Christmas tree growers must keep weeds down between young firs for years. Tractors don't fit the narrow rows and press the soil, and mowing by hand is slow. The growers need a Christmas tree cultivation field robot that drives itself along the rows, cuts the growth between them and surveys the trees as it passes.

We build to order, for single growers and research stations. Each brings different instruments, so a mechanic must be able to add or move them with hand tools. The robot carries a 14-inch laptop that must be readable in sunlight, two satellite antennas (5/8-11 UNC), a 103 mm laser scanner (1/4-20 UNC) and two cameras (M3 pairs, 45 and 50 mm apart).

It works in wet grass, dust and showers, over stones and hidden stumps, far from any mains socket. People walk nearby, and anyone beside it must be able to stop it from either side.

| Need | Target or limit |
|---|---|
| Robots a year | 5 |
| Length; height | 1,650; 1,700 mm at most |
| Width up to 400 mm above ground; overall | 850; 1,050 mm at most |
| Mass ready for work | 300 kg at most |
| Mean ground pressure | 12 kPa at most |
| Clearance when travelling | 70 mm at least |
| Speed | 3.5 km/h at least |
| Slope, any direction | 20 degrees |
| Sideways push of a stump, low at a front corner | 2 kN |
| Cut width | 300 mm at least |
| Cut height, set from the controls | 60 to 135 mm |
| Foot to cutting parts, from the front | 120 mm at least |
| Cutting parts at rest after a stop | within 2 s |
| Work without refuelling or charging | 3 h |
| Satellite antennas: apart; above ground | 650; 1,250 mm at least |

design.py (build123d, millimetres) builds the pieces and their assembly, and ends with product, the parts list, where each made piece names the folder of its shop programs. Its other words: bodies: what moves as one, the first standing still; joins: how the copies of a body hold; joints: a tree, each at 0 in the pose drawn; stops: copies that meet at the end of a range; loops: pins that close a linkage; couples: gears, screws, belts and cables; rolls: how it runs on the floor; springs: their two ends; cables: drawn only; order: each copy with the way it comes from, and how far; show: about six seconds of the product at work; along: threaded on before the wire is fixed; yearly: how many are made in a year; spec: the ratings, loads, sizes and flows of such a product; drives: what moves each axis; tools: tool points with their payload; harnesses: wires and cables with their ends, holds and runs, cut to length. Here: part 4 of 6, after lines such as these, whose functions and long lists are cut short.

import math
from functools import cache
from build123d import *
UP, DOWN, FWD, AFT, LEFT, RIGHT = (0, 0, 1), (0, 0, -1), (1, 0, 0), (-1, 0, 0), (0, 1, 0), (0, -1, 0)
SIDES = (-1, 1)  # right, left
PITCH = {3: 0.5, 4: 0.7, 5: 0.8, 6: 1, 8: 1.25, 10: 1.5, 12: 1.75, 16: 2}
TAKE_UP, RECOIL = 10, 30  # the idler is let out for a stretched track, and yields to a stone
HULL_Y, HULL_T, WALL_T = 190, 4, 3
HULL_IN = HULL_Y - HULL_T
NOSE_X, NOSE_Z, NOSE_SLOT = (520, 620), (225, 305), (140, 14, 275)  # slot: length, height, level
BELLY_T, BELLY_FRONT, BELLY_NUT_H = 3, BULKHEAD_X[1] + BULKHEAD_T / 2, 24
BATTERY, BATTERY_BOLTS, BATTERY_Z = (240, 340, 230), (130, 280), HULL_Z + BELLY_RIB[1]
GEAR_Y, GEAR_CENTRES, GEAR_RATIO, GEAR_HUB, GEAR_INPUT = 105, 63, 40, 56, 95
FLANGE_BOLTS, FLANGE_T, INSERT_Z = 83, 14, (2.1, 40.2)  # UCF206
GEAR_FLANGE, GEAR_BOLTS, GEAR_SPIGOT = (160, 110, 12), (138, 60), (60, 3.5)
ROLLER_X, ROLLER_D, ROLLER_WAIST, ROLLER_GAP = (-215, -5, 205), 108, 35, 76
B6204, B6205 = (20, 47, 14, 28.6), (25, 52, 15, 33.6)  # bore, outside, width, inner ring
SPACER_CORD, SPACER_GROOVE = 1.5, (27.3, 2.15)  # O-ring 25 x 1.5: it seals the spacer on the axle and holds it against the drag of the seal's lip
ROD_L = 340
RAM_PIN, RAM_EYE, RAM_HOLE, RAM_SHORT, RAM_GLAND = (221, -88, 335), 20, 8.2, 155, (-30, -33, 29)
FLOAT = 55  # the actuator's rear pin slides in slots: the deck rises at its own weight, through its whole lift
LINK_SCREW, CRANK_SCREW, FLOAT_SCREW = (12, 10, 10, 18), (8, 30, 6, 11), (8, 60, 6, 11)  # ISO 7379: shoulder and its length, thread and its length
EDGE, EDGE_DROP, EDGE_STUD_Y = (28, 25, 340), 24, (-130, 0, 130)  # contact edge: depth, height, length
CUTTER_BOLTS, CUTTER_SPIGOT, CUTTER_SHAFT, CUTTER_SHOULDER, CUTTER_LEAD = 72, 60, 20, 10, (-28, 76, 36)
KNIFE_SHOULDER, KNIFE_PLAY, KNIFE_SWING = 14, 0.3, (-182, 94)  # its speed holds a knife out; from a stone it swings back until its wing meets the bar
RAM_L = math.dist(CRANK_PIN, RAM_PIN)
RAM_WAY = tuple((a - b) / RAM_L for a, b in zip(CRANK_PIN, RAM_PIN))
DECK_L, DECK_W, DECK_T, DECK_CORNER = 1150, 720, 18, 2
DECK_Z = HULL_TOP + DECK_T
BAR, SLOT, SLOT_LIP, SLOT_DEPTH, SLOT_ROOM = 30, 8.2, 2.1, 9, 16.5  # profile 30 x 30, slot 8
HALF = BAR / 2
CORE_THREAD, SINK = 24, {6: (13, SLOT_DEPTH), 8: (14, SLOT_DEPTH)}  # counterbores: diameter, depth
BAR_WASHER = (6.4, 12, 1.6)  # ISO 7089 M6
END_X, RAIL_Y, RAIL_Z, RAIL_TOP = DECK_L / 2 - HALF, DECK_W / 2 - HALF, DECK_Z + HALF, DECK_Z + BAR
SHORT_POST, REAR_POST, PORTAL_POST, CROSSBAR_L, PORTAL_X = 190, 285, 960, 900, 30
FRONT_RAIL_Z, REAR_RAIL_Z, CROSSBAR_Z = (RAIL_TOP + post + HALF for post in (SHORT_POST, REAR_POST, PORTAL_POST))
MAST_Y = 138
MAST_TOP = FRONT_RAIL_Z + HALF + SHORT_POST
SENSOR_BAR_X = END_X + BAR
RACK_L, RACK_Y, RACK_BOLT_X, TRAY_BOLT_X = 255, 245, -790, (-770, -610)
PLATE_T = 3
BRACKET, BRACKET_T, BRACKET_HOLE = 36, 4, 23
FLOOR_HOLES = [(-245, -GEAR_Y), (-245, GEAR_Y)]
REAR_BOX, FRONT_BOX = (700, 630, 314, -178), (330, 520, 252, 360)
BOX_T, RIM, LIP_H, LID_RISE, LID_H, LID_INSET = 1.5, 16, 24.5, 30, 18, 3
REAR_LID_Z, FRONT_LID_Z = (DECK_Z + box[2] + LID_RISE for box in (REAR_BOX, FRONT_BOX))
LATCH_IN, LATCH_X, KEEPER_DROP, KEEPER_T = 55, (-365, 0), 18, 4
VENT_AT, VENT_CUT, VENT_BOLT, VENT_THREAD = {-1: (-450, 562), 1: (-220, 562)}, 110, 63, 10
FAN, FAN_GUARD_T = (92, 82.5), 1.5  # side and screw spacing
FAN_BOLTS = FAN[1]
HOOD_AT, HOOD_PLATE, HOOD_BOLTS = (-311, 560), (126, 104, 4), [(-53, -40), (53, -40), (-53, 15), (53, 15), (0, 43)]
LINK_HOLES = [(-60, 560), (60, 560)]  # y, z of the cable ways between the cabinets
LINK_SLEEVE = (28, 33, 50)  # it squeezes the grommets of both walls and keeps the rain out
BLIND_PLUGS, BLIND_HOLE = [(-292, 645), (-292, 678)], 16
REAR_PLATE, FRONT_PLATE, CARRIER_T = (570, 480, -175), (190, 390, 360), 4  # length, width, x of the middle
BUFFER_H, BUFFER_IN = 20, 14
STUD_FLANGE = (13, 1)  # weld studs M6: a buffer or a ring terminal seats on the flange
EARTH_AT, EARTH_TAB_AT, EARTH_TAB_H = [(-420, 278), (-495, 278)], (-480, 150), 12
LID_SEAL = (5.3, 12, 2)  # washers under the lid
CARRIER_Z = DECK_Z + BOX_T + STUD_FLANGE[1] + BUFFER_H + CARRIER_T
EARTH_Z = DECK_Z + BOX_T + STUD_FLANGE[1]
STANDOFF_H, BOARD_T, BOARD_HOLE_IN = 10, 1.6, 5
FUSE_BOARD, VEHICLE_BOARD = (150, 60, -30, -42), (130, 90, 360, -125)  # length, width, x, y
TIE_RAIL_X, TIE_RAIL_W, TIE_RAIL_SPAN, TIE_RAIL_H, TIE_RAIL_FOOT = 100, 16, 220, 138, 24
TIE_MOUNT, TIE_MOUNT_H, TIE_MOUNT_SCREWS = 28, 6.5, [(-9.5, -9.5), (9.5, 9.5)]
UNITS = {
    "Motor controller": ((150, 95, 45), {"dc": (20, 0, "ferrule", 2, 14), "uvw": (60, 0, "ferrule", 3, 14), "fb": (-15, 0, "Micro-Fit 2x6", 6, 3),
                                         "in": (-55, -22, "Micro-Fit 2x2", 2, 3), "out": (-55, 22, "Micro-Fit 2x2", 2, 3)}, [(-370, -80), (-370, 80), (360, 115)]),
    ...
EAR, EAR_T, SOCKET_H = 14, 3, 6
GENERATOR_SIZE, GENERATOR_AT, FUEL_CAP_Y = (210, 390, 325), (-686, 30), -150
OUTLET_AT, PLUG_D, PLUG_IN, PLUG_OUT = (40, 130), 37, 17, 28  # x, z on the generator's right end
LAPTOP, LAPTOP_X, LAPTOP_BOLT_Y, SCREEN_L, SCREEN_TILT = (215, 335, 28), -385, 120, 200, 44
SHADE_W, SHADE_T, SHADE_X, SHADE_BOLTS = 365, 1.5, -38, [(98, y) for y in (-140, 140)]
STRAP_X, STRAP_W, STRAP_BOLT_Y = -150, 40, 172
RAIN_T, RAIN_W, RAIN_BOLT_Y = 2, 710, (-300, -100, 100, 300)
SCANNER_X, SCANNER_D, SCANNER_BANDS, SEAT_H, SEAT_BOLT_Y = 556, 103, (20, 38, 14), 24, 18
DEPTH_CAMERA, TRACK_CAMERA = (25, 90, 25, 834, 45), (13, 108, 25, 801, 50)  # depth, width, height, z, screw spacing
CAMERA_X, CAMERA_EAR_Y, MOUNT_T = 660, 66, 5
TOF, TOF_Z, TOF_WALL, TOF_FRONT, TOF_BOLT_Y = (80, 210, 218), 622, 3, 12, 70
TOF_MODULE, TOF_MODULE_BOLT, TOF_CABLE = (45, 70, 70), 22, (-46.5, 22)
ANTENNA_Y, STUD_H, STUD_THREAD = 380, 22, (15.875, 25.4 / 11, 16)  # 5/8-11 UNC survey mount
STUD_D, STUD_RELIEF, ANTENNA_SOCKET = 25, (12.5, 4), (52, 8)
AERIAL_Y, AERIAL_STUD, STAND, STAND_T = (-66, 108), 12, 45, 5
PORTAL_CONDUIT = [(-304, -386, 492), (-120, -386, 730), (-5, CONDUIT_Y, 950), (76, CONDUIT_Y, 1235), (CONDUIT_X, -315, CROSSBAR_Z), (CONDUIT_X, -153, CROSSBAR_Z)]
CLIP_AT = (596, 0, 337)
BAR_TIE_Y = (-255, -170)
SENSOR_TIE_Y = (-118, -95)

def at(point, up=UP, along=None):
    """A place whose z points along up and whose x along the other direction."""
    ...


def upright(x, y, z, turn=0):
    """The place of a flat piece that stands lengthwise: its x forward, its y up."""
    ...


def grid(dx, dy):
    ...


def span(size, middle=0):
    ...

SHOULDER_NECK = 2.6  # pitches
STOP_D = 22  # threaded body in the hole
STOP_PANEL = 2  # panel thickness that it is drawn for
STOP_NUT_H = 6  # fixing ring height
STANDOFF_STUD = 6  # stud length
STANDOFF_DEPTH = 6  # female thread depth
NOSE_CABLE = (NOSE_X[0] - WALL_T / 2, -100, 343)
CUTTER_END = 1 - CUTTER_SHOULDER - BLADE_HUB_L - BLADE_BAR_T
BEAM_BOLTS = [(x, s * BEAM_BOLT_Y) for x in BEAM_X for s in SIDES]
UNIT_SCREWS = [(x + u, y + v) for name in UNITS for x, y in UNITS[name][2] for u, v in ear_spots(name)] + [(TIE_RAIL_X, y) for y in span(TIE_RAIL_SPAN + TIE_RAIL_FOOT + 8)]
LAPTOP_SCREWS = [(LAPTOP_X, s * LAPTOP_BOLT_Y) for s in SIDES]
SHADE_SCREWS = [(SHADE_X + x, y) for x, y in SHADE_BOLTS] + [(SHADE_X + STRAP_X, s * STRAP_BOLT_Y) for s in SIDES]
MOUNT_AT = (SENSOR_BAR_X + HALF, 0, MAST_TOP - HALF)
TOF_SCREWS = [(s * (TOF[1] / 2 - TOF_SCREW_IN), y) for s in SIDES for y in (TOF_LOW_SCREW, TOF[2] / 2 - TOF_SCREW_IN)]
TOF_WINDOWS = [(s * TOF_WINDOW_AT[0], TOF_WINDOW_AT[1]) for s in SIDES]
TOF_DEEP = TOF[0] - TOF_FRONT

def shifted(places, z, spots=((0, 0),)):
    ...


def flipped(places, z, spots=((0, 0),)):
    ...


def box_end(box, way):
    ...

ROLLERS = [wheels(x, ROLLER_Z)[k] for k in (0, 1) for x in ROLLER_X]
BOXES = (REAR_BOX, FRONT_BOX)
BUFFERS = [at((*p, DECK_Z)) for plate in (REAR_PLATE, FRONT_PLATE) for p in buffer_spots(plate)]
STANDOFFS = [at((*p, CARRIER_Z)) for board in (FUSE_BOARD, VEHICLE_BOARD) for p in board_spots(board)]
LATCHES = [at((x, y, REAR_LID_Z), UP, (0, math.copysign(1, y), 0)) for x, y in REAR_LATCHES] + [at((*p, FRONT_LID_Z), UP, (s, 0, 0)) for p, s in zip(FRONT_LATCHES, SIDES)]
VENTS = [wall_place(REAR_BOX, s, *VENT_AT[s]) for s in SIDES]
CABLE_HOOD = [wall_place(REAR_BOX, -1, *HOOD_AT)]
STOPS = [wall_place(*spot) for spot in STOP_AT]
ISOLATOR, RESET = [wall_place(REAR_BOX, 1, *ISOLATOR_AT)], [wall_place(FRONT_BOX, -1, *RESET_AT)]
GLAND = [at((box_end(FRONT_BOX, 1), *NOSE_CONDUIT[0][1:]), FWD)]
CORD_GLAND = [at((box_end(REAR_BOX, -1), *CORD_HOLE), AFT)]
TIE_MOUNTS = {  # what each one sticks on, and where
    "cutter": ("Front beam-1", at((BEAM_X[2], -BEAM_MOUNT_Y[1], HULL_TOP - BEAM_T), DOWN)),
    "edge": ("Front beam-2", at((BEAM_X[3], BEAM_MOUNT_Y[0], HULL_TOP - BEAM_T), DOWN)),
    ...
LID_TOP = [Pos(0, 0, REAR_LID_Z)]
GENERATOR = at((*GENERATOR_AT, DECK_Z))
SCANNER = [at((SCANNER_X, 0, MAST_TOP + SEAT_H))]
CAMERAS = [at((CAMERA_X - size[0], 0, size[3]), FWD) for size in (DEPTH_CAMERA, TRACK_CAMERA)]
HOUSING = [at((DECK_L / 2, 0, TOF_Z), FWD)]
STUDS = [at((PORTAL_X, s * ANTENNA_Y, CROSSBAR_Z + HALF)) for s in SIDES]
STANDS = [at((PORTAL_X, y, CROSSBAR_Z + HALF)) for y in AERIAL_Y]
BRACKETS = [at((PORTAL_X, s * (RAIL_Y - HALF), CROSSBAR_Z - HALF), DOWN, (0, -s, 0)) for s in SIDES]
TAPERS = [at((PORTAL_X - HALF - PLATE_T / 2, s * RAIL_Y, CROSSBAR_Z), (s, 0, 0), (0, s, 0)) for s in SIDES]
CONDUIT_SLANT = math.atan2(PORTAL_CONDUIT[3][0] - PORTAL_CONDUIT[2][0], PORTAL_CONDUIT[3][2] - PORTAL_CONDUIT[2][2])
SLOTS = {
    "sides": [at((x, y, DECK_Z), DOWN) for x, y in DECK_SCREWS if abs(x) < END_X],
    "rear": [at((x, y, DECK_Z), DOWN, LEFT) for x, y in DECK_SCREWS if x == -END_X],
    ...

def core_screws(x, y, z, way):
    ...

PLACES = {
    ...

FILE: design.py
    "Core screw": core_screws(END_X, MAST_Y, FRONT_RAIL_Z, DOWN) + [p for x in (END_X, -END_X, PORTAL_X) for p in core_screws(x, RAIL_Y, RAIL_Z, DOWN)]
    + [p for x, z in ((END_X, FRONT_RAIL_Z), (-END_X, REAR_RAIL_Z), (PORTAL_X, CROSSBAR_Z)) for p in core_screws(x, RAIL_Y, z, UP)] + core_screws(-END_X, RACK_Y, RAIL_Z, FWD),
    "Stud screw": core_screws(PORTAL_X, ANTENNA_Y, CROSSBAR_Z, DOWN),
    "Hammer nut": [place for slots in SLOTS.values() for place in shifted(slots, -SLOT_LIP)],
    "Gusset": [upright(PORTAL_X, s * (DECK_W + PLATE_T) / 2, RAIL_Z) for s in SIDES],
    "Taper plate": TAPERS,
    "Corner bracket": BRACKETS,
    "Bracket cap": BRACKETS,
    "Plate screw": shifted(SLOTS["plates"], PLATE_T) + shifted(SLOTS["brackets"], BRACKET_T),
    "Bar washer": shifted(SLOTS["bars"], BAR - SINK[6][1]),
    "Bar screw": shifted(SLOTS["bars"], BAR - SINK[6][1] + BAR_WASHER[2]),
    "Mount screw": shifted(SLOTS["mounts"], MOUNT_T),
    "Rear tub": [Pos(REAR_BOX[3], 0, DECK_Z)],
    "Front tub": [Pos(FRONT_BOX[3], 0, DECK_Z)],
    "Rear cabinet back": [at((box_end(REAR_BOX, -1), 0, DECK_Z), UP, AFT)],
    "Rear cabinet front": [Pos(box_end(REAR_BOX, 1), 0, DECK_Z)],
    "Front cabinet back": [at((box_end(FRONT_BOX, -1), 0, DECK_Z), UP, AFT)],
    "Front cabinet front": [Pos(box_end(FRONT_BOX, 1), 0, DECK_Z)],
    "Cabinet bolt": [Pos(x, y, DECK_Z + BOX_T) for x, y in BEAM_BOLTS],
    "Rear lid": [Pos(REAR_BOX[3], 0, REAR_LID_Z)],
    "Front lid": [Pos(FRONT_BOX[3], 0, FRONT_LID_Z)],
    "Rear gasket": [Pos(REAR_BOX[3], 0, REAR_LID_Z - BOX_T)],
    "Front gasket": [Pos(FRONT_BOX[3], 0, FRONT_LID_Z - BOX_T)],
    "Latch keeper": shifted(LATCHES, -KEEPER_DROP),
    "Latch boss": shifted(LATCHES, KEEPER_T / 2 - KEEPER_DROP),
    "Lid latch": LATCHES,
    "Buffer stud": shifted(BUFFERS, BOX_T),
    "Earth stud": [Pos(*p, DECK_Z + BOX_T) for p in EARTH_AT],
    "Earth tab": [at((*EARTH_TAB_AT, REAR_LID_Z - BOX_T), DOWN)],
    "Earth nut": [Pos(*p, EARTH_Z + 0.8) for p in EARTH_AT],  # on the ring terminal
    "Buffer": shifted(BUFFERS, BOX_T + STUD_FLANGE[1]),
    "Buffer screw": shifted(BUFFERS, CARRIER_Z - DECK_Z),
    "Rear plate": [Pos(REAR_PLATE[2], 0, CARRIER_Z)],
    "Front plate": [Pos(FRONT_PLATE[2], 0, CARRIER_Z)],
    **{name: [Pos(x, y, CARRIER_Z) for x, y in UNITS[name][2]] for name in UNITS},
    "Unit screw": [Pos(x, y, CARRIER_Z + EAR_T) for x, y in UNIT_SCREWS],
    "Standoff": STANDOFFS,
    "Fuse board": [Pos(*FUSE_BOARD[2:], CARRIER_Z + STANDOFF_H)],
    "Vehicle board": [Pos(*VEHICLE_BOARD[2:], CARRIER_Z + STANDOFF_H)],
    "Board screw": shifted(STANDOFFS, STANDOFF_H + BOARD_T),
    "Grommet": [Pos(x, y, DECK_Z + BOX_T / 2) for x, y in FLOOR_HOLES]
    + [at((box_end(box, way) - way * BOX_T / 2, *p), (-way, 0, 0)) for box, way in ((REAR_BOX, 1), (FRONT_BOX, -1)) for p in LINK_HOLES] + flipped(CABLE_HOOD, -BOX_T / 2),
    "Nose grommet": [at(NOSE_CABLE, FWD)],
    "Small grommet": [at((box_end(REAR_BOX, 1) - BOX_T / 2, *BLIND_PLUGS[0]), FWD)],
    "Blind plug": [at((box_end(REAR_BOX, 1), *BLIND_PLUGS[1]), FWD)],
    "Tie rail": [Pos(TIE_RAIL_X, 0, CARRIER_Z)],
    "Tie mount": [place for _, place in TIE_MOUNTS.values()],
    "Tie mount screw": shifted([TIE_MOUNTS[name][1] for name in ("cutter", "edge", "nose")], 2, TIE_MOUNT_SCREWS),
    "Vent grille": VENTS,
    "Vent screw": flipped(VENTS, -BOX_T, [(0, s * VENT_BOLT) for s in SIDES]),
    "Fan": flipped(VENTS[:1], -12),
    "Fan guard": flipped(VENTS[:1], -37),
    "Fan screw": flipped(VENTS[:1], -37 - FAN_GUARD_T, [(u, u) for u in span(FAN_BOLTS)]),
    "Cord gland": CORD_GLAND,
    "Cord gland nut": flipped(CORD_GLAND, -BOX_T),
    "Link sleeve": [at(((box_end(REAR_BOX, 1) + box_end(FRONT_BOX, -1) - LINK_SLEEVE[2]) / 2, *p), FWD) for p in LINK_HOLES],
    "Cable hood": CABLE_HOOD,
    "Hood screw": shifted(CABLE_HOOD, HOOD_PLATE[2], HOOD_BOLTS),
    "Hood nut": flipped(CABLE_HOOD, -BOX_T, HOOD_BOLTS),
    "Stop button": STOPS,
    "Stop button head": STOPS,
    "Stop button nut": shifted(STOPS, STOP_PANEL - BOX_T),
    "Stop contacts": STOPS,
    "Reset button": RESET,
    "Reset button nut": flipped(RESET, -BOX_T),
    "Reset contacts": flipped(RESET, -13),
    "Isolator knob": ISOLATOR,
    "Isolator nut": ISOLATOR,
    "Isolator contacts": ISOLATOR,
    "Laptop": [Pos(LAPTOP_X, 0, REAR_LID_Z)],
    "Laptop screw": flipped(LID_TOP, -BOX_T - LID_SEAL[2], LAPTOP_SCREWS),
    "Lid washer": flipped(LID_TOP, -BOX_T, LAPTOP_SCREWS + SHADE_SCREWS),
    "Sun hood": [Pos(SHADE_X, 0, REAR_LID_Z)],
    "Sun hood cheek": [upright(SHADE_X, s * (SHADE_W + SHADE_T) / 2, REAR_LID_Z) for s in SIDES],
    "Sun hood strap": [Pos(SHADE_X + STRAP_X, 0, REAR_LID_Z)],
    "Sun hood screw": shifted(LID_TOP, SHADE_T, SHADE_SCREWS),
    "Sun hood nut": flipped(LID_TOP, -BOX_T - LID_SEAL[2], SHADE_SCREWS),
    "Generator": [GENERATOR],
    "Generator base": [GENERATOR],
    "Mains plug": [GENERATOR * at((OUTLET_AT[0], 2 - GENERATOR_SIZE[1] / 2, OUTLET_AT[1]), RIGHT)],
    "Fuel cap": [GENERATOR * Pos(0, FUEL_CAP_Y, GENERATOR_SIZE[2])],
    "Fuel vent": [GENERATOR * Pos(0, FUEL_CAP_Y, GENERATOR_SIZE[2] + 31)],
    "Generator hood": [Pos(-END_X, 0, REAR_RAIL_Z + HALF)],
    "Generator hood cheek": [upright(-END_X, -(RAIN_W + RAIN_T) / 2, REAR_RAIL_Z + HALF)],
    "Generator hood rim": [upright(-END_X, (RAIN_W + RAIN_T) / 2, REAR_RAIL_Z + HALF)],
    "Thumb screw": shifted(SLOTS["hood"], RAIN_T),
    "Scanner seat": shifted(SCANNER, -SEAT_H),
    "Scanner base": SCANNER,
    "Scanner window": shifted(SCANNER, SCANNER_BANDS[0]),
    "Scanner cap": shifted(SCANNER, sum(SCANNER_BANDS[:2])),
    "Scanner screw": flipped(SCANNER, -6),
    "Camera mount": [Pos(MOUNT_AT)],
    "Depth camera": CAMERAS[:1],
    "Depth camera glass": shifted(CAMERAS[:1], DEPTH_CAMERA[0] - 1),
    "Tracking camera": CAMERAS[1:],
    "Tracking camera glass": shifted(CAMERAS[1:], TRACK_CAMERA[0] - 1),
    "Camera screw": [p for place, size in zip(CAMERAS, (DEPTH_CAMERA, TRACK_CAMERA)) for p in flipped([place], -MOUNT_T, [(x, 0) for x in span(size[4])])],
    "Sensor housing": HOUSING,
    "Sensor front": shifted(HOUSING, TOF_DEEP),
    "Sensor pane": shifted(HOUSING, TOF[0] - TOF_WALL, TOF_WINDOWS),
    "Sensor front screw": shifted(HOUSING, TOF[0] - 4, TOF_SCREWS),
    "Infrared lamp": shifted(HOUSING, MOUNT_T, TOF_WINDOWS[:1]),
    "Range camera": shifted(HOUSING, MOUNT_T, TOF_WINDOWS[1:]),
    "Module screw": flipped(HOUSING, 0, [(x + s * TOF_MODULE_BOLT, y) for x, y in TOF_WINDOWS for s in SIDES]),
    "Antenna stud": STUDS,
    "Satellite antenna": shifted(STUDS, STUD_H),
    "Aerial stand": STANDS,
    "Radio aerial": shifted(STANDS[:1], STAND),
    "Mobile aerial": shifted(STANDS[1:], STAND),
    "Aerial nut": flipped(STANDS, STAND - STAND_T),
    "Portal conduit": [Pos()],
    "Nose conduit": [Pos()],
    "Conduit gland": GLAND,
    "Gland nut": flipped(GLAND, -BOX_T),
    "Conduit clip": [Pos(CLIP_AT)],
    "Clip screw": [at((*CLIP_AT[:2], NOSE_Z[1] - WALL_T), DOWN)],
    "Post tie": [at((PORTAL_X, -RAIL_Y, PORTAL_CONDUIT[2][2] + (PORTAL_X - PORTAL_CONDUIT[2][0]) / math.tan(CONDUIT_SLANT)), UP, RIGHT)],
    "Bar tie": [at((PORTAL_X, y, CROSSBAR_Z), LEFT) for y in BAR_TIE_Y],
    "Sensor tie": [at((SENSOR_BAR_X, y, MAST_TOP - HALF), LEFT, UP) for y in SENSOR_TIE_Y],
}


def placed(piece, name):
    return [place * piece for place in PLACES[name]]


# ---------------------------------------------------------------- bill of materials
STEEL, S355, C45 = "mild steel S235", "structural steel S355", "steel C45"
PROFILE, ALU_SHEET = "aluminium 6063-T6", "aluminium 5052-H32"
BLACK, ORANGE, GREY, WHITE, ZINC, ALU = "black paint", "#d8521a paint", "#c5c7c4 paint", "#e6e4de plastic", "zinc steel", "aluminium"
TRACK_DRIVE = "brushless motor 48 V 1.5 kW 3000 rpm with spring brake, encoder and worm gearbox 63, 40:1, IP65"
CUTTER_DRIVE = "brushless mower deck motor 48 V 1.5 kW 3000 rpm with spring brake 4 N m and Hall sensors, IP65"
ACTUATOR = "electric linear actuator 12 V, 1500 N, 6 mm/s, stroke 50, with potentiometer"
UCF206 = "flanged bearing unit UCF206, shaft 30, bolts 83 apart"
CORNER = "corner bracket 36 x 36 for profile 30, slot 8, with cover cap"
STOP = "emergency stop button 22 mm, 40 mm head, twist release, 2 NC"
RESET_BUTTON = "push button 22 mm, guarded, 1 NO"
ISOLATOR_SWITCH = "rotary battery isolator switch 60 V 100 A, 22 mm fitting"
GENSET = "petrol inverter generator 230 V 1 kW, with overload cut-out"
LIDAR = "16-line laser scanner 12 V 8 W, IP67"
STEREO, FISHEYE = "stereo depth camera, USB 5 V 3.5 W", "fisheye tracking camera, USB 5 V 1.5 W"


def made(folder, material, finish, **more):
    return {"folder": folder, "material": material, "finish": finish, **more}


def standard(name):
    return {"bought": name}


def bought(name, finish, grams, material="aluminium", **more):
    return {"bought": name, "material": material, "finish": finish, "grams": grams, **more}


def tapped(d, starts, way, depth, pitch=None):
    return [{"male": False, "d": d, "pitch": pitch or PITCH[d], "from": p, "to": [a + depth * b for a, b in zip(p, way)]} for p in starts]


def threaded(d, z0, z1, pitch=None):
    return [{"male": True, "d": d, "pitch": pitch or PITCH[d], "from": (0, 0, z0), "to": (0, 0, z1)}]


def gearbox(side):
    face, way = side * (HULL_IN - GEAR_Y), (0, -side, 0)
    return bought(TRACK_DRIVE, "grey paint", 4350, threads=[thread for d, pattern in ((10, (FLANGE_BOLTS, FLANGE_BOLTS)), (8, GEAR_BOLTS))
                                                            for thread in tapped(d, [(u, face, v) for u, v in grid(*pattern)], way, GEAR_FLANGE[2])])


def shoulder_screw(d, length, thread, thread_length, grams):
    return bought(f"shoulder screw {d} x {length}, M{thread}, ISO 7379, 12.9", ZINC, grams, "alloy steel 12.9", threads=threaded(thread, -SHOULDER_NECK * PITCH[thread], -thread_length))


def weld_stud(length):
    return bought(f"large-flange weld stud M6 x {length}, aluminium AlMg3", ALU, 0.07 * length, threads=threaded(6, STUD_FLANGE[1], length))


BUTTON_THREAD = tapped(22, [(0, 0, 0)], UP, 6, 1.5)
MODULE_THREADS = tapped(4, [(s * TOF_MODULE_BOLT, 0, 0) for s in SIDES], UP, 8)
PIECES = {
    "Hull side": made("hull_side", S355, BLACK),
    "Bulkhead": made("bulkhead", STEEL, BLACK),
    "Rear wall": made("rear_wall", STEEL, BLACK),
    "Hatch cover": made("hatch_cover", STEEL, BLACK),
    "Hatch bolt": standard("ISO4017 M6x12"),
    "Hatch nut": bought("hexagon weld nut M6, DIN 929", BLACK, 3, "mild steel", threads=tapped(6, [(0, 0, -0.4)], UP, 5.4)),
    "Bay fan": bought("axial fan 120 x 120 x 25, 12 V 4 W, 135 m3/h, IP68", "black plastic", 160, "PBT"),
    "Bay fan screw": standard("ISO7380 M4x35"),
    "Bay fan nut": standard("ISO10511 M4"),
    "Nose": made("nose", STEEL, BLACK),
    "Deck beam": made("deck_beam", STEEL, BLACK),
    "Front beam": made("front_beam", STEEL, BLACK),
    "Actuator lug": made("actuator_lug", STEEL, BLACK),
    "Belly plate": made("belly_plate", STEEL, BLACK),
    "Belly rib": made("belly_rib", S355, BLACK),
    "Belly bolt": standard("ISO7380 M8x20"),
    "Belly nut": bought("coupling nut M8 x 24, DIN 6334, bare steel", BLACK, 19, "mild steel", threads=tapped(8, [(0, 0, 0)], UP, BELLY_NUT_H)),
    "Tow lip": made("tow_lip", STEEL, BLACK),
    "Tow bolt": standard("ISO7380 M8x20"),
    "Tow nut": standard("ISO7040 M8"),
    "Nose screw": standard("ISO7380 M8x16"),
    "Nose nut": standard("ISO7040 M8"),
    "Battery": bought("lithium battery pack 48 V 80 Ah, IP65, with protection board, thermistor, 100 A fuse to its SB175 socket and 15 A fuse to its XT90 charging socket", "dark grey paint", 26000, threads=tapped(8, [(*p, 0) for p in grid(*BATTERY_BOLTS)], UP, 16)),
    "Battery screw": standard("ISO7380 M8x16"),
    "Battery gasket": made("battery_gasket", "foam", "black rubber"),
    "Mudguard": made("mudguard", STEEL, BLACK),
    "Mudguard cheek": made("mudguard_cheek", STEEL, BLACK),
    "Mudguard foot": made("mudguard_foot", STEEL, BLACK),
    "Mudguard screw": standard("ISO4762 M6x10"),
    "Right gearbox": gearbox(-1),
    "Left gearbox": gearbox(1),
    "Gearbox bolt": standard("ISO4017 M8x16"),
    "Worm wheel": bought(TRACK_DRIVE, "bronze", 1900, "phosphor bronze"),
    "Track rotor": bought(TRACK_DRIVE, "bright steel", 2900, "steel"),
    "Track motor": bought(TRACK_DRIVE, BLACK, 4600),
    "Track brake": bought(TRACK_DRIVE, "zinc steel", 1200, "steel"),
    "Track encoder": bought(TRACK_DRIVE, "black plastic", 120, "PA6"),
    "Flange bearing": bought(UCF206, "green paint", 790, "cast iron"),
    "Flange bearing insert": bought(UCF206, "bright steel", 170, "bearing steel 100Cr6 with rubber seals"),
    "Flange bearing ring": bought(UCF206, "bright steel", 140, "bearing steel 100Cr6"),
    "Flange bearing bolt": standard("ISO4017 M10x30"),
    "Drive shaft": made("drive_shaft", C45, ZINC),

    "Shaft key": bought("parallel key DIN 6885 A 8 x 7 x 63", "bright steel", 27, C45),
    "Sprocket hub": made("sprocket_hub", S355, ORANGE),
    "Sprocket inner disc": made("sprocket_inner_disc", STEEL, ORANGE),
    "Sprocket outer disc": made("sprocket_outer_disc", STEEL, ORANGE),
    "Wheel rim": made("wheel_rim", STEEL, ORANGE),
    "Drive pin": made("drive_pin", S355, ORANGE),
    "Pin bolt": bought("serrated hex flange bolt M8 x 20, class 8.8, zinc plated, DIN 6921", ZINC, 17, "steel", threads=threaded(8, 0, -20)),
    "Hub washer": bought("wedge lock washer pair M12, 13 x 25.4 x 3.4", ZINC, 9, "steel"),
    "Hub bolt": standard("ISO4017 M12x25"),
    "Track": bought("rubber track belt 170 x 100 x 28, corded, with central drive lugs", "black rubber", 21000, "rubber"),
    "Track frame": made("track_frame", S355, BLACK),
    "Prong rib": made("prong_rib", S355, BLACK),
    "Spring wall": made("spring_wall", S355, BLACK),
    "Frame bridge": made("frame_bridge", S355, BLACK),
    "Frame packer": made("frame_packer", ALU_SHEET, BLACK),
    "Frame bolt": standard("ISO4017 M12x40"),
    "Frame nut": standard("ISO7040 M12"),
    "Roller": made("roller", "aluminium 6061-T6", BLACK),
    "Roller axle": made("roller_axle", C45, ZINC),
    "Roller bearing inner": standard("BEARING 6204"),
    "Roller bearing outer": standard("BEARING 6204"),
    "Circlip": bought("shaft circlip DIN 471 20 x 1.2, groove 19 x 1.3", "blackened steel", 1.3, "spring steel", flexible=True),
    "Roller seal": bought("rotary shaft seal 20 x 47 x 7, type AS, nbr", "black rubber", 19, "rubber"),
    "Roller bolt": standard("ISO4017 M10x20"),
    "Idler hub": made("idler_hub", S355, ORANGE),
    "Idler disc": made("idler_disc", S355, ORANGE),
    "Idler bearing inner": standard("BEARING 6205"),
    "Idler bearing outer": standard("BEARING 6205"),
    "Idler sleeve": made("idler_sleeve", C45, ZINC),
    "Idler spacer": made("idler_spacer", C45, ZINC),
    "Spacer O-ring": standard(f"ORING {B6205[0]}x{SPACER_CORD}"),
    "Idler seal": bought("rotary shaft seal 32 x 52 x 7, type AS, nbr", "black rubber", 19, "rubber"),
    "Idler axle": made("idler_axle", C45, ZINC),
    "Idler washer": bought("large washer ISO 7093 M12, 13 x 37 x 3", ZINC, 22, "steel"),
    "Idler bolt": standard("ISO4017 M12x25"),
    "Fork leg": made("fork_leg", STEEL, BLACK),
    "Fork back": made("fork_back", S355, BLACK),
    "Tension rod": standard(f"ROD M16x{ROD_L}"),
    "Fork nut": standard("ISO4032 M16"),
    "Tension nut": standard("ISO4032 M16"),
    "Tension locknut": standard("ISO4032 M16"),
    "Spring seat": made("spring_seat", C45, ZINC),
    "Tension spring": made("tension_spring", "spring steel", BLACK),
    "Lift spindle": made("lift_spindle", "stainless steel 303", "stainless steel"),
    "Spindle bolt": standard("ISO4017 M10x20"),
    "Lift tube": made("lift_tube", S355, BLACK),
    "Tube bush": bought("flanged plain bush 16 x 18 x 17, flange 24, plastic", "dark grey plastic", 1.6, "PA6"),
    "Lift link": made("lift_link", STEEL, BLACK),
    "Link bush": bought("flanged plain bush 12 x 14 x 9, flange 20, plastic", "dark grey plastic", 0.8, "PA6"),
    "Lift crank": made("lift_crank", STEEL, BLACK),
    "Link screw": shoulder_screw(*LINK_SCREW, 36),
    "Link nut": standard("ISO7040 M10"),
    "Lift actuator": bought(ACTUATOR, "aluminium", 673),
    "Lift rod": bought(ACTUATOR, "chrome", 217, "stainless steel"),
    "Actuator pin": shoulder_screw(*CRANK_SCREW, 19),
    "Float pin": shoulder_screw(*FLOAT_SCREW, 31),
    "Float sleeve": made("float_sleeve", "acetal (POM)", "black plastic"),
    "Actuator washer": standard("ISO7089 M6"),
    "Actuator nut": standard("ISO7040 M6"),
    "Mower deck": made("mower_deck", STEEL, BLACK),
    "Mower tower": made("mower_tower", STEEL, BLACK),
    "Toe bar": made("toe_bar", STEEL, BLACK),
    "Skid": made("skid", S355, BLACK),
    "Contact edge": bought("safety contact edge 25 x 28 x 340 on its rail, 8.2 kOhm, three M5 studs, IP67", "black rubber", 230,
                           threads=[{**thread, "male": True} for thread in tapped(5, [(x, 0, 0) for x in EDGE_STUD_Y], DOWN, 12)]),
    "Edge nut": standard("ISO7040 M5"),
    "Stone flap": made("stone_flap", "rubber EPDM", "black rubber"),
    "Flap strip": made("flap_strip", STEEL, BLACK),
    "Flap screw": standard("ISO7380 M6x20"),
    "Flap nut": standard("ISO7040 M6"),
    "Cutter motor": bought(CUTTER_DRIVE, BLACK, 4000, threads=tapped(8, [(*p, 0) for p in grid(CUTTER_BOLTS, CUTTER_BOLTS)], UP, 16)),
    "Cutter brake": bought(CUTTER_DRIVE, "zinc steel", 800, "steel"),
    "Cutter rotor": bought(CUTTER_DRIVE, "bright steel", 2000, "steel", threads=tapped(10, [(0, 0, CUTTER_END)], UP, 22)),
    "Cutter motor bolt": standard("ISO4017 M8x16"),
    "Cutter key": bought("parallel key DIN 6885 A 6 x 6 x 28", "bright steel", 7.5, C45),
    "Blade hub": made("blade_hub", C45, ZINC),
    "Blade bar": made("blade_bar", S355, BLACK),
    "Blade washer": bought("hardened washer DIN 6340 M10, 10.5 x 28 x 4", ZINC, 16, "steel"),
    "Blade centre bolt": standard("ISO4017 M10x25"),
    "Blade bolt": standard("ISO4017 M8x16"),
    "Knife": made("knife", "wear steel 450 HB", BLACK),
    "Knife bolt": bought("mower knife shoulder bolt M10 x 20, shoulder 14 x 3.6, class 10.9", ZINC, 30, "alloy steel", threads=threaded(10, 0, -20)),
    "Knife nut": standard("ISO7040 M10"),
    "Deck": made("deck", "plywood", "beech"),
    "Deck screw": bought("hex flange bolt M6 x 25, class 8.8, zinc plated, DIN 6921", ZINC, 9, "steel", threads=threaded(6, 0, -25)),
    "Side rail": made("side_rail", PROFILE, ALU),
    "End rail": made("end_rail", PROFILE, ALU),
    "Rack rail": made("rack_rail", PROFILE, ALU),
    "Mast rail": made("mast_rail", PROFILE, ALU),
    "Crossbar": made("crossbar", PROFILE, ALU),
    "Sensor bar": made("sensor_bar", PROFILE, ALU),
    "Short post": made("short_post", PROFILE, ALU),
    "Rear post": made("rear_post", PROFILE, ALU),
    "Portal post": made("portal_post", PROFILE, ALU),
    "Rack arm": made("rack_arm", PROFILE, ALU),
    "Rack fence": made("rack_fence", PROFILE, ALU),
    "Rack tray": made("rack_tray", ALU_SHEET, ALU),
    "Core screw": standard("ISO4762 M8x35"),
    "Stud screw": standard("ISO4762 M8x35"),
    "Hammer nut": bought("hammer nut for profile 30, slot 8, M6, steel", ZINC, 3.2, "mild steel", threads=tapped(6, [(0, 0, 1.6)], DOWN, 5.8)),
    "Gusset": made("gusset", ALU_SHEET, ALU),
    "Taper plate": made("taper_plate", ALU_SHEET, ALU),
    "Corner bracket": bought(CORNER, BLACK, 30),
    "Bracket cap": bought(CORNER, "black plastic", 5, "PA6"),
    "Plate screw": standard("ISO7380 M6x10"),
    "Bar washer": standard("ISO7089 M6"),
    "Bar screw": standard("ISO4762 M6x30"),
    "Mount screw": bought("button head screw with collar, ISO 7380-2, M6 x 12", ZINC, 5, "steel", threads=threaded(6, 0, -12)),
    "Rear tub": made("rear_tub", ALU_SHEET, GREY),
    "Front tub": made("front_tub", ALU_SHEET, GREY),
    "Rear cabinet back": made("rear_cabinet_back", ALU_SHEET, GREY),
    "Rear cabinet front": made("rear_cabinet_front", ALU_SHEET, GREY),
    "Front cabinet back": made("front_cabinet_back", ALU_SHEET, GREY),
    "Front cabinet front": made("front_cabinet_front", ALU_SHEET, GREY),
    "Cabinet bolt": bought("hex flange bolt M8 x 30, class 8.8, zinc plated, DIN 6921", ZINC, 20, "steel", threads=threaded(8, 0, -30)),
    "Rear lid": made("rear_lid", ALU_SHEET, GREY),
    "Front lid": made("front_lid", ALU_SHEET, GREY),
    "Rear gasket": made("rear_gasket", "foam", "black rubber"),
    "Front gasket": made("front_gasket", "foam", "black rubber"),
    "Latch keeper": made("latch_keeper", ALU_SHEET, GREY),
    "Latch boss": made("latch_boss", "aluminium 6061-T6", GREY),
    "Lid latch": bought("screw latch M8 x 16, flat head 38, with sealing washer", "black plastic", 30, "steel", threads=threaded(8, 0, -16)),
    "Buffer stud": weld_stud(10),
    "Earth stud": weld_stud(12),
    "Earth tab": bought("weld-on earth tab 6.3 x 0.8, aluminium", ALU, 0.3),
    "Earth nut": standard("ISO7040 M6"),
    "Buffer": bought("rubber buffer 25 x 20, M6 inside at both ends", "black rubber", 24, "rubber", threads=tapped(6, [(0, 0, 0)], UP, 10) + tapped(6, [(0, 0, BUFFER_H)], DOWN, 7)),
    "Buffer screw": standard("ISO4762 M6x10"),
    "Rear plate": made("rear_plate", ALU_SHEET, ALU),
    "Front plate": made("front_plate", ALU_SHEET, ALU),
    "Motor controller": bought("brushless motor controller 48 V 40 A (80 A peak), CAN, with brake output, IP65", "aluminium", 850),
    "Fuse block": bought("distribution block 58 V 100 A, three fused ways and minus bar", "black plastic", 260, "PA6"),
    "Contactor": bought("DC contactor 60 V 100 A, coil 12 V 6 W, with suppressor, mirror contact and fused taps on both poles", "dark grey plastic", 400, "PA6"),
    "Precharge resistor": bought("wirewound precharge resistor 47 Ohm in an aluminium case", "aluminium", 40),
    "Charger": bought("battery charger 230 V to 54.6 V 10 A, fan-cooled, with mains fuse and thermal cut-out", "aluminium", 1700),
    "Computer": bought("fanless navigation computer 12 V 45 W, CAN, two powered M12 Ethernet ports", "dark grey paint", 1900),
    "Satellite receiver": bought("dual-antenna RTK receiver, USB 5 V 2 W", "#27508c paint", 300),
    "Router": bought("LTE modem, WLAN router and switch 12 V 6 W", "aluminium", 280),
    "Handset receiver": bought("radio handset receiver 12 V 2 W, CAN, with stop contact", "#d8b020 plastic", 110, "ABS"),
    "Inertial sensor": bought("inertial measurement unit, USB 5 V 0.5 W", ORANGE, 60),
    "Converter": bought("DC-DC converter 48 V to 12 V 180 W, current-limited, IP65", "aluminium", 600),
    "Safety relay": bought("two-channel safety relay 12 V 2 W, 8.2 kOhm edge input, monitored reset, contactor feedback, three outputs, one on-delayed", "#d8b020 plastic", 300, "PA6"),
    "Unit screw": standard("ISO4762 M4x8"),
    "Standoff": bought("male-female hexagon standoff M3 x 10 + 6, 5.5 across flats, brass", "brass", 2.23, "brass", threads=threaded(3, -0.75, -STANDOFF_STUD) + tapped(3, [(0, 0, STANDOFF_H)], DOWN, STANDOFF_DEPTH)),
    "Fuse board": made("fuse_board", "FR4", "green"),
    "Vehicle board": made("vehicle_board", "FR4", "green"),
    "Board screw": standard("ISO4762 M3x6"),
    "Grommet": bought("rubber grommet for a 40 mm hole, 40 x 32, 1.5 mm panel", "black rubber", 7, "rubber", flexible=True),
    "Nose grommet": bought("rubber grommet for a 40 mm hole, 40 x 32, 3 mm panel", "black rubber", 8, "rubber", flexible=True),
    "Small grommet": bought("rubber grommet for a 16 mm hole, 16 x 6, 1.5 mm panel", "black rubber", 2, "rubber", flexible=True),
    "Tie rail": made("tie_rail", ALU_SHEET, ALU),
    "Tie mount": bought("self-adhesive cable tie mount 28 x 28, with two screw holes", WHITE, 2, "PA6"),
    "Tie mount screw": standard("ISO4762 M4x8"),
    "Blind plug": bought("rubber grommet, blind, for a 16 mm hole, 1.5 mm panel", "dark grey plastic", 2, "rubber", flexible=True),
    "Vent grille": bought("cabinet filter grille 140 with mat, IP54", "#cfd0cc plastic", 160, "ABS", threads=tapped(4, [(0, s * VENT_BOLT, 0) for s in SIDES] + [(u, u, -12) for u in span(FAN_BOLTS)], UP, VENT_THREAD)),
    "Vent screw": standard("ISO4762 M4x10"),
    "Fan": bought("fan 92 x 25, 12 V 2 W", "black plastic", 90, "PBT"),
    "Fan guard": bought("finger guard for a 92 mm fan", ZINC, 25, "steel"),
    "Fan screw": standard("ISO4762 M4x35"),
    "Cord gland": standard("GLAND M16"),
    "Cord gland nut": bought("gland nut M16 x 1.5", "#b9babd plastic", 1.3, "PA6", threads=tapped(16, [(0, 0, 0)], UP, 5, 1.5)),
    "Link sleeve": bought("PVC hose 28 x 33, 50 long", "grey plastic", 15, "PVC"),
    "Cable hood": made("cable_hood", "PA12", "black plastic"),
    "Hood screw": standard("ISO7380 M6x16"),
    "Hood nut": standard("ISO7040 M6"),
    "Stop button": bought(STOP, "black plastic", 14, "PA6", threads=threaded(STOP_D, -13, -0.5, 1.5)),
    "Stop button head": bought(STOP, "red plastic", 14, "PA6"),
    "Stop button nut": bought(STOP, "grey plastic", 4, "PA6", threads=tapped(STOP_D, [(0, 0, -STOP_PANEL)], DOWN, STOP_NUT_H, 1.5)),
    "Stop contacts": bought(STOP, "grey plastic", 28, "PA6"),
    "Reset button": bought(RESET_BUTTON, "black plastic", 16, "PA6", threads=threaded(22, 0, -13, 1.5)),
    "Reset button nut": bought(RESET_BUTTON, "grey plastic", 4, "PA6", threads=BUTTON_THREAD),
    "Reset contacts": bought(RESET_BUTTON, "grey plastic", 18, "PA6"),
    "Isolator knob": bought(ISOLATOR_SWITCH, "red plastic", 35, "PA6"),
    "Isolator nut": bought(ISOLATOR_SWITCH, "grey plastic", 4, "PA6", threads=BUTTON_THREAD),
    "Isolator contacts": bought(ISOLATOR_SWITCH, "grey plastic", 235, "PA6", threads=threaded(22, 0, 8, 1.5)),
    "Laptop": bought("rugged laptop 14 inch, with sunlight-readable screen of 1,000 cd/m2, its own battery and WLAN", "#3a4150 plastic", 2400, "PC-ABS", threads=tapped(5, [(0, s * LAPTOP_BOLT_Y, 0) for s in SIDES], UP, 10)),
    "Laptop screw": standard("ISO7380 M5x12"),
    "Lid washer": bought("sealing washer M5, 5.3 x 12 x 2, steel with bonded EPDM", ZINC, 0.9, "steel"),
    "Sun hood": made("sun_hood", ALU_SHEET, "#77787f paint"),
    "Sun hood cheek": made("sun_hood_cheek", ALU_SHEET, "#77787f paint"),
    "Sun hood strap": made("sun_hood_strap", ALU_SHEET, "#77787f paint"),
    "Sun hood screw": standard("ISO7380 M5x12"),
    "Sun hood nut": standard("ISO7040 M5"),
    "Generator": bought(GENSET, "#c8281e plastic", 11400, "PP"),
    "Generator base": bought(GENSET, "black plastic", 1500, "PP"),
    "Mains plug": bought("rewireable mains plug CEE 7/7 with cord grip", "black plastic", 45, "PVC"),
    "Fuel cap": bought(GENSET, "black plastic", 90, "PP"),
    "Fuel vent": bought(GENSET, "#c8281e plastic", 10, "PP"),
    "Generator hood": made("generator_hood", ALU_SHEET, "#77787f paint"),
    "Generator hood cheek": made("generator_hood_cheek", ALU_SHEET, "#77787f paint"),
    "Generator hood rim": made("generator_hood_rim", ALU_SHEET, "#77787f paint"),
    "Thumb screw": bought("knurled thumb screw M6 x 10 with nylon patch, head 24", ZINC, 25, "steel", threads=threaded(6, 0, -10)),
    "Scanner seat": made("scanner_seat", "PA12", WHITE),
    "Scanner base": bought(LIDAR, "aluminium", 380, threads=tapped(6.35, [(0, 0, 0)], UP, 8, 1.27)),
    "Scanner window": bought(LIDAR, "#14231c plastic", 330, "PC"),
    "Scanner cap": bought(LIDAR, "aluminium", 120),
    "Scanner screw": bought("socket cap screw 1/4-20 UNC x 1/2", "stainless steel", 6, "stainless steel", threads=threaded(6.35, 0, -12.7, 1.27)),
    "Camera mount": made("camera_mount", "PA12", "black plastic"),
    "Depth camera": bought(STEREO, "aluminium", 68, threads=tapped(3, [(x, 0, 0) for x in span(DEPTH_CAMERA[4])], UP, 4)),
    "Depth camera glass": bought(STEREO, "black plastic", 4, "glass"),
    "Tracking camera": bought(FISHEYE, "aluminium", 50, threads=tapped(3, [(x, 0, 0) for x in span(TRACK_CAMERA[4])], UP, 4)),
    "Tracking camera glass": bought(FISHEYE, "black plastic", 5, "glass"),
    "Camera screw": standard("ISO4762 M3x8"),
    "Sensor housing": made("sensor_housing", "PA12", WHITE),
    "Sensor front": made("sensor_front", "PA12", WHITE),
    "Sensor pane": made("sensor_pane", "acrylic", "black plastic"),
    "Sensor front screw": standard("TAPPING 3.5x19"),
    "Infrared lamp": bought("infrared illuminator module 850 nm 12 V 6 W", BLACK, 190, threads=MODULE_THREADS),
    "Range camera": bought("time-of-flight camera module 12 V 4 W, M12 Ethernet, IP65", BLACK, 220, threads=MODULE_THREADS),
    "Module screw": standard("ISO7380 M4x12"),
    "Antenna stud": made("antenna_stud", "aluminium 6061-T6", ALU, threads=threaded(STUD_THREAD[0], STUD_H + STUD_RELIEF[1], STUD_H + STUD_THREAD[2], STUD_THREAD[1])),
    "Satellite antenna": bought("multi-band satellite survey antenna 162, 5/8-11 mount, IP67", WHITE, 450, "ASA", threads=tapped(STUD_THREAD[0], [(0, 0, 0)], UP, STUD_THREAD[2] + 2, STUD_THREAD[1])),
    "Aerial stand": made("aerial_stand", "PA12", WHITE),
    "Radio aerial": bought("handset aerial 868 MHz, stud M12 with SMA socket", "#14161f plastic", 70, "ASA", threads=threaded(12, 0, -12)),
    "Mobile aerial": bought("LTE aerial, stud M12 with SMA socket", WHITE, 110, "ASA", threads=threaded(12, 0, -12)),
    "Aerial nut": standard("ISO4035 M12"),
    "Portal conduit": bought("corrugated conduit hose NW36, 1.2 m", "#b9babd plastic", 230, "PA6", flexible=True),
    "Nose conduit": bought("corrugated conduit hose NW36, 0.4 m", "#b9babd plastic", 75, "PA6", flexible=True),
    "Conduit gland": bought("conduit gland M40 x 1.5 for NW36", "#b9babd plastic", 30, "PA6", threads=threaded(40, 0, -12, 1.5)),
    "Gland nut": bought("gland nut M40 x 1.5", "#b9babd plastic", 6, "PA6", threads=tapped(40, [(0, 0, 0)], UP, 7, 1.5)),
    "Conduit clip": bought("conduit clip NW36 with M6 insert", WHITE, 22, "PA6", threads=tapped(6, [(0, 0, NOSE_Z[1] - CLIP_AT[2])], UP, 9)),
    "Clip screw": standard("ISO4762 M6x10"),
    "Post tie": bought("cable tie 4.8 x 300", WHITE, 2, "PA6", flexible=True),
    "Bar tie": bought("cable tie 4.8 x 250", WHITE, 2, "PA6", flexible=True),
    "Sensor tie": bought("cable tie 4.8 x 160", "black plastic", 1, "PA6", flexible=True),
}


# ---------------------------------------------------------------- bodies, joints and joins
def every(*names, part=0, of=1):
    """The copies of these pieces, or one of several equal shares of them."""
    return [f"{name}-{k + 1}" for name in names for k in range(len(PLACES[name])) if k * of // len(PLACES[name]) == part]


def mounts_on(*names):
    return [mount for mount, (copy, _) in zip(every("Tie mount"), TIE_MOUNTS.values()) if copy in every(*names)]


def frame_of(copy):
    name, _, number = copy.rpartition("-")
    return Plane(PLACES[name][int(number) - 1])


def xyz(vector):
    return [round(v, 4) + 0.0 for v in vector]


def hinge(name, on, copy, **more):
    """A hinge about y through the origin of that copy."""
    return {"name": name, "type": "hinge", "on": on, "moves": name, "at": xyz(frame_of(copy).origin), "axis": LEFT, **more}


def joined(many, few, how):
    """Joins each of many copies to its share of a few."""
    return [[copy, few[k * len(few) // len(many)], how] for k, copy in enumerate(many)]


# Buttons, isolator knob, lid latches, lids and tension nuts are moved by hand; they have no joints
HANDS = ("right", "left")
BODIES, JOINTS, COUPLES = {"frame": ["Hull side-1"]}, [], []
for k, hand in enumerate(HANDS):
    n = k + 1
    BODIES[f"{hand} sprocket"] = every("Drive shaft", "Worm wheel", "Shaft key", "Flange bearing ring", "Sprocket hub", "Sprocket inner disc", "Sprocket outer disc", "Drive pin", "Pin bolt", "Hub washer", "Hub bolt",
                                       part=k, of=2) + every("Wheel rim", part=k, of=4)
    BODIES[f"{hand} rotor"] = [f"Track rotor-{n}"]
    BODIES[f"{hand} tensioner"] = every("Fork back", "Fork leg", "Tension rod", "Fork nut", "Tension nut", "Tension locknut", "Idler axle", "Idler washer", "Idler bolt", "Idler bearing inner",
                                        "Idler sleeve", "Idler spacer", "Spacer O-ring", part=k, of=2) + [f"Spring seat-{2 * n}"]
    BODIES[f"{hand} idler"] = every("Idler hub", "Idler disc", "Idler bearing outer", "Idler seal", part=k, of=2) + every("Wheel rim", part=2 + k, of=4)
    JOINTS += [hinge(f"{hand} sprocket", "frame", f"Drive shaft-{n}"), hinge(f"{hand} rotor", "frame", f"Track rotor-{n}", axis=FWD),
               hinge(f"{hand} tensioner", "frame", f"Idler axle-{n}", type="slide", axis=FWD, range=(-RECOIL, 0)), hinge(f"{hand} idler", f"{hand} tensioner", f"Idler hub-{n}")]
    COUPLES += [{"follows": f"{hand} rotor", "drive": f"{hand} sprocket", "ratio": -GEAR_RATIO, "between": [f"Track rotor-{n}", f"Worm wheel-{n}"], "unit": True},
                {"follows": f"{hand} idler", "drive": f"{hand} sprocket", "between": [f"Wheel rim-{2 * k + 5}", f"Wheel rim-{2 * k + 1}"], "belt": f"Track-{n}"}]
    for i in range(len(ROLLER_X)):
        name, r = f"{hand} roller {i + 1}", k * len(ROLLER_X) + i
        BODIES[name] = every("Roller", "Roller bearing outer", "Roller seal", part=r, of=len(ROLLERS))
        JOINTS.append(hinge(name, "frame", f"Roller-{r + 1}"))
        COUPLES.append({"follows": name, "drive": f"{hand} sprocket", "between": [f"Roller-{r + 1}", f"Wheel rim-{2 * k + 1}"], "belt": f"Track-{n}"})
BODIES.update({
    "lower links": every("Lift tube", "Tube bush", "Lift link", "Link bush", part=0, of=2),
    "upper links": every("Lift tube", "Tube bush", "Lift link", "Link bush", part=1, of=2) + every("Lift crank") + ["Actuator pin-1", "Actuator washer-1", "Actuator nut-1"],
    "mower": every("Mower deck", "Mower tower", "Toe bar", "Skid", "Contact edge", "Edge nut", "Link screw", "Link nut", "Stone flap", "Flap strip", "Flap screw", "Flap nut",
                   "Cutter motor", "Cutter brake", "Cutter motor bolt") + mounts_on("Mower deck"),
    "cutter": every("Cutter rotor", "Cutter key", "Blade hub", "Blade bar", "Blade washer", "Blade centre bolt", "Blade bolt", "Knife bolt", "Knife nut"),
    "knife 1": ["Knife-1"],
    "knife 2": ["Knife-2"],
    "actuator": every("Lift actuator", "Float pin", "Float sleeve") + ["Actuator washer-2", "Actuator nut-2"],
    "cutter lift": ["Lift rod-1"],
})
STROKE = math.floor(RAM_L - RAM_SHORT)
JOINTS += [hinge("upper links", "frame", "Lift tube-2"), hinge("lower links", "frame", "Lift tube-1"), hinge("mower", "upper links", "Link screw-3"), hinge("cutter", "mower", "Cutter rotor-1", axis=DOWN),
           hinge("float", "frame", "Lift actuator-1", type="turn-slide", moves="actuator", axis=AFT, about=LEFT, range={"slide": [0, FLOAT]}, holds_by="load"),
           hinge("cutter lift", "actuator", "Lift rod-1", type="slide", axis=[-v for v in RAM_WAY], range=[0, STROKE], after={"float.slide": 0}),
           *[hinge(f"knife {n}", "cutter", f"Knife-{n}", axis=UP, range=KNIFE_SWING, holds_by="load") for n in (1, 2)]]

# Screws without a locknut, lock washer or serrated flange are set with medium threadlocker, except in plastics, the lid latches and the thumb screws.
JOINS = [
    *[[copy, side, "weld"] for copy in every("Rear wall", "Bulkhead", "Nose", "Deck beam", "Front beam") for side in every("Hull side")],  # MAG fillets
    *[[lug, wall, "weld"] for lug in every("Actuator lug") for wall in ("Deck beam-2", "Bulkhead-2")], *joined(every("Belly rib"), ["Belly plate-1"], "weld"),
    *joined(every("Prong rib"), every("Track frame"), "weld"), *joined(every("Belly nut"), every("Hull side"), "weld"), *joined(every("Hatch nut"), ["Rear wall-1"], "weld"),
    *joined(every("Mudguard cheek"), every("Mudguard"), "weld"), *joined(every("Mudguard foot"), every("Mudguard"), "weld"),
    *joined(every("Sprocket hub"), every("Sprocket inner disc"), "weld"), *joined(every("Drive pin"), every("Sprocket inner disc"), "weld"),
    *joined(every("Wheel rim"), [f"Sprocket {half} disc-{n}" for n in (1, 2) for half in ("outer", "inner")] + every("Idler disc"), "weld"),
    *joined(every("Idler disc"), every("Idler hub"), "weld"), *joined(every("Fork leg"), every("Fork back"), "weld"),
    *joined(every("Spring wall"), every("Track frame"), "weld"), *joined(every("Frame bridge"), every("Track frame"), "weld"),
    *joined(every("Lift link"), every("Lift tube"), "weld"), *joined(every("Lift crank"), ["Lift tube-2"], "weld"), *joined(every("Mower tower", "Toe bar", "Skid"), ["Mower deck-1"], "weld"),
    *joined(every("Rear cabinet back", "Rear cabinet front") + every("Latch keeper")[:4], ["Rear tub-1"], "weld"),  # TIG seams, which also close the corner reliefs
    *joined(every("Front cabinet back", "Front cabinet front"), ["Front tub-1"], "weld"),
    *[[f"Latch keeper-{n}", f"Front cabinet {end}-1", "weld"] for n, end in ((5, "back"), (6, "front"))],
    *joined(every("Latch boss"), every("Latch keeper"), "weld"), *joined(every("Sun hood cheek"), ["Sun hood-1"], "weld"), *joined(every("Sun hood cheek"), ["Sun hood strap-1"], "weld"),
    *joined(every("Generator hood cheek", "Generator hood rim"), ["Generator hood-1"], "weld"),
    ["Earth tab-1", "Rear lid-1", "weld"], *joined(every("Earth stud"), ["Rear tub-1"], "weld"), ["Isolator knob-1", "Isolator contacts-1", "press"],
    *joined(every("Link sleeve"), every("Grommet")[2:4], "press"), *joined(every("Link sleeve"), every("Grommet")[4:6], "press"),
    *joined(every("Roller bearing outer"), every("Roller"), "press"), *joined(every("Idler bearing outer"), every("Idler hub"), "press"),
    *joined(every("Tube bush"), every("Lift tube"), "press"), *joined(every("Link bush"), every("Lift link"), "press"), *joined(every("Buffer stud"), every("Rear tub", "Front tub"), "weld"),
    *joined(every("Roller seal"), every("Roller"), "press"), *joined(every("Idler seal"), every("Idler hub"), "press"),
    ["Battery gasket-1", "Battery-1", "glue"], *joined(every("Bracket cap"), every("Corner bracket"), "snap"), *joined(every("Sensor tie"), ["Sensor bar-1"], "tie"),
    *joined(every("Rear gasket", "Front gasket"), every("Rear lid", "Front lid"), "glue"), *joined(every("Sensor pane"), ["Sensor front-1"], "glue"),
    ["Nose conduit-1", "Conduit clip-1", "clamp"], ["Post tie-1", "Portal post-1", "tie"], *joined(every("Bar tie"), ["Crossbar-1"], "tie"), *joined(every("Post tie", "Bar tie"), ["Portal conduit-1"], "tie"),
    *joined(every("Tie mount"), [copy for copy, _ in TIE_MOUNTS.values()], "glue"),
    ["Generator base-1", "Rack tray-1", "rests"],  # two elastic cords also lash it to the rear posts
    ["Mains plug-1", "Generator-1", "press"],  # the socket's contact springs hold it
]


# ---------------------------------------------------------------- order of assembly
def put(copies, way=None, travel=60):
    return [{"put": copies, "from": xyz(way), "travel": travel} if way else {"put": copies}]


def each(copies, way, travel=60):
    return [step for copy in copies for step in put([copy], way, travel)]


def axial(copies, travel=30):
    """Screws, nuts and bushes come along their own axes."""
    ways = {}
    for copy in copies:
        ways.setdefault(tuple(xyz(frame_of(copy).z_dir)), []).append(copy)
    return [step for way, alike in ways.items() for step in put(alike, way, travel)]


def around(copy, travel, *onward):
    """A screw or nut in a corner: its way out is along its axis, then on by these moves."""
    return [{"put": [copy], "path": [xyz(frame_of(copy).z_dir * travel), *[move for move in onward if any(move)]]}]


def reach_in(copies, travel):
    """Screws on a cabinet's floor go down through its middle, clear of portal and switches."""
    steps = []
    for copy in copies:
        x, y, _ = frame_of(copy).origin
        steps += around(copy, travel, xyz((BOXES[x > box_end(REAR_BOX, 1)][3] - x, -y, 0)), (0, 0, 350))
    return steps


def group(name, *steps):
    return [{"group": name, "steps": [step for some in steps for step in some]}]


def bearing(name, n):
    return put([f"{name} inner-{n}", f"{name} outer-{n}"], frame_of(f"{name} inner-{n}").z_dir, 40)


def hammer_nuts(*kinds):
    """Each drops into its groove and turns a quarter."""
    owners = [kind for kind in SLOTS for _ in SLOTS[kind]]
    return [{**axial([nut], 12)[0], "turn": {"at": xyz(frame_of(nut).origin), "axis": xyz(frame_of(nut).z_dir), "angle": 90}} for nut, kind in zip(every("Hammer nut"), owners) if kind in kinds]


def running_gear(k):
    """The steps for one side: its weldments and rollers aside, then everything onto the hull."""
    hand, n, out, inward = HANDS[k], k + 1, (0, SIDES[k], 0), (0, -SIDES[k], 0)

    def own(*names):
        return every(*names, part=k, of=2)

    rollers = range(k * len(ROLLER_X) + 1, n * len(ROLLER_X) + 1)
    steps = group(f"{hand} lantern", put(own("Sprocket inner disc")), put(own("Sprocket hub", "Drive pin"), out), put([f"Wheel rim-{2 * n}"], inward))
    steps += group(f"{hand} outer wheel", put(own("Sprocket outer disc")), put([f"Wheel rim-{2 * n - 1}"], out))
    steps += group(f"{hand} idler", put(own("Idler hub")), put(own("Idler disc")[:1], out), put(own("Idler disc")[1:], inward), axial(every("Wheel rim", part=2 + k, of=4), 50),
                   bearing("Idler bearing", 2 * n), put(own("Idler sleeve"), out, 110), bearing("Idler bearing", 2 * n - 1), axial(own("Idler seal")), axial(own("Idler spacer")), axial(own("Spacer O-ring")))
    for r in rollers:
        steps += group(f"roller {r}", put([f"Roller-{r}"]), put([f"Roller axle-{r}"], out, 160), bearing("Roller bearing", 2 * r - 1), bearing("Roller bearing", 2 * r),
                       *[axial(every(name, part=r - 1, of=len(ROLLERS))) for name in ("Circlip", "Roller seal")])
    steps += group(f"{hand} fork", put(own("Fork back")), axial(own("Fork leg")), put(own("Tension rod"), AFT), put(own("Fork nut")[:1], FWD, 25),
                   each([own("Fork nut")[1], own("Spring seat")[1], *own("Tension spring"), own("Spring seat")[0]], AFT, ROD_L))
    steps += group(f"{hand} track frame", put(own("Track frame")), put(own("Spring wall", "Frame bridge"), DOWN, 180), put(own("Prong rib"), UP),
                   put([f"@{hand} fork"], FWD, 500), each(own("Tension nut", "Tension locknut"), AFT, 80), put([f"@{hand} idler"], FWD, 250),
                   put(own("Idler axle"), out, 180), axial(own("Idler washer")), axial(own("Idler bolt")),
                   each([f"@roller {r}" for r in rollers], DOWN, 120), axial(own("Roller bolt")))
    steps += put(own("Frame packer"), out) + put([f"@{hand} track frame"], out) + axial(own("Frame nut"), 20)
    steps += group(f"{hand} shaft", put(own("Drive shaft")), put(own("Shaft key")[1:], FWD, 20)) + put([f"@{hand} shaft"], out, 330)
    steps += put(own("Flange bearing", "Flange bearing insert", "Flange bearing ring"), out, 190) + axial(own("Flange bearing bolt"), 40) + put(own("Shaft key")[:1], FWD, 20)
    steps += put([f"@{hand} lantern"], out, 170) + [{"put": own("Track"), "in_place": "wound"}]  # it is endless: hooked over the slackened idler, then slid onto the pins
    return steps + put([f"@{hand} outer wheel"], out, 170) + axial(own("Hub washer")) + axial(own("Pin bolt", "Hub bolt"))


def mudguard(n):
    way, (inner, middle, outer) = SIDES[(n + 1) % 2], every("Mudguard screw", part=n - 1, of=4)
    return (group(f"mudguard {n}", put([f"Mudguard-{n}"]), put([f"Mudguard cheek-{n}", f"Mudguard foot-{n}"], DOWN, 200)) + put([f"@mudguard {n}"], (way, 0, 0), 280)
            + around(inner, 14, (0, 0, 80)) + around(middle, 14, (-28, 0, 0), (0, 0, 120)) + around(outer, 14, (-100 * (way > 0), 0, 0), (0, 0, 200)))


def cabinet(end, k, grommets, keepers, earth):
    return (put([f"{end} tub-1"]) + put([f"{end} cabinet back-1"], AFT) + put([f"{end} cabinet front-1"], FWD) + put(every("Latch keeper")[keepers], UP) + put(every("Latch boss")[keepers], UP)
            + axial(every("Buffer stud", part=k, of=2) + earth, 20) + axial(grommets, 15) + axial(every("Buffer", part=k, of=2), 15))


def over(plate, *names):
    return [copy for copy in every(*names) if abs(frame_of(copy).origin.X - plate[2]) < plate[0] / 2]


def panel_switch(*names):
    return [step for name in names for step in axial([f"{name}-1"], 25)]


def stop_button(n):
    out = frame_of(f"Stop button-{n}").z_dir
    return put([f"Stop button-{n}", f"Stop button head-{n}"], out, 20) + each([f"Stop button nut-{n}", f"Stop contacts-{n}"], -out, 30)


def track_drive(k):
    """It comes up from below, and its spigot goes outward into the hull's side."""
    parts = [f"{HANDS[k].title()} gearbox-1", *every("Worm wheel", "Track rotor", "Track motor", "Track brake", "Track encoder", part=k, of=2)]
    return [{"put": parts, "path": [(0, -5 * SIDES[k], 0), (0, 0, -260)]}] + axial(every("Gearbox bolt", part=k, of=2))


CORE_SCREWS, MOUNT_SCREWS, PLATE_SCREWS = every("Core screw"), every("Mount screw"), every("Plate screw")
ORDER = [
    # hull
    *put(["Hull side-1"]), *put(every("Rear wall", "Bulkhead", "Nose"), LEFT), *put(["Hull side-2"], LEFT), *put(every("Deck beam", "Front beam"), UP), *each(every("Actuator lug"), DOWN),
    *put(every("Belly nut"), DOWN, 30), *axial(every("Hatch nut"), 15), *axial(mounts_on("Deck beam", "Front beam")), *axial(every("Tie mount screw")),
    *put(["Tow lip-1"], FWD), *axial(every("Tow bolt", "Nose screw")), *axial(every("Tow nut", "Nose nut")), *axial(["Nose grommet-1"]), *put(["Conduit clip-1"], UP), *axial(["Clip screw-1"]),
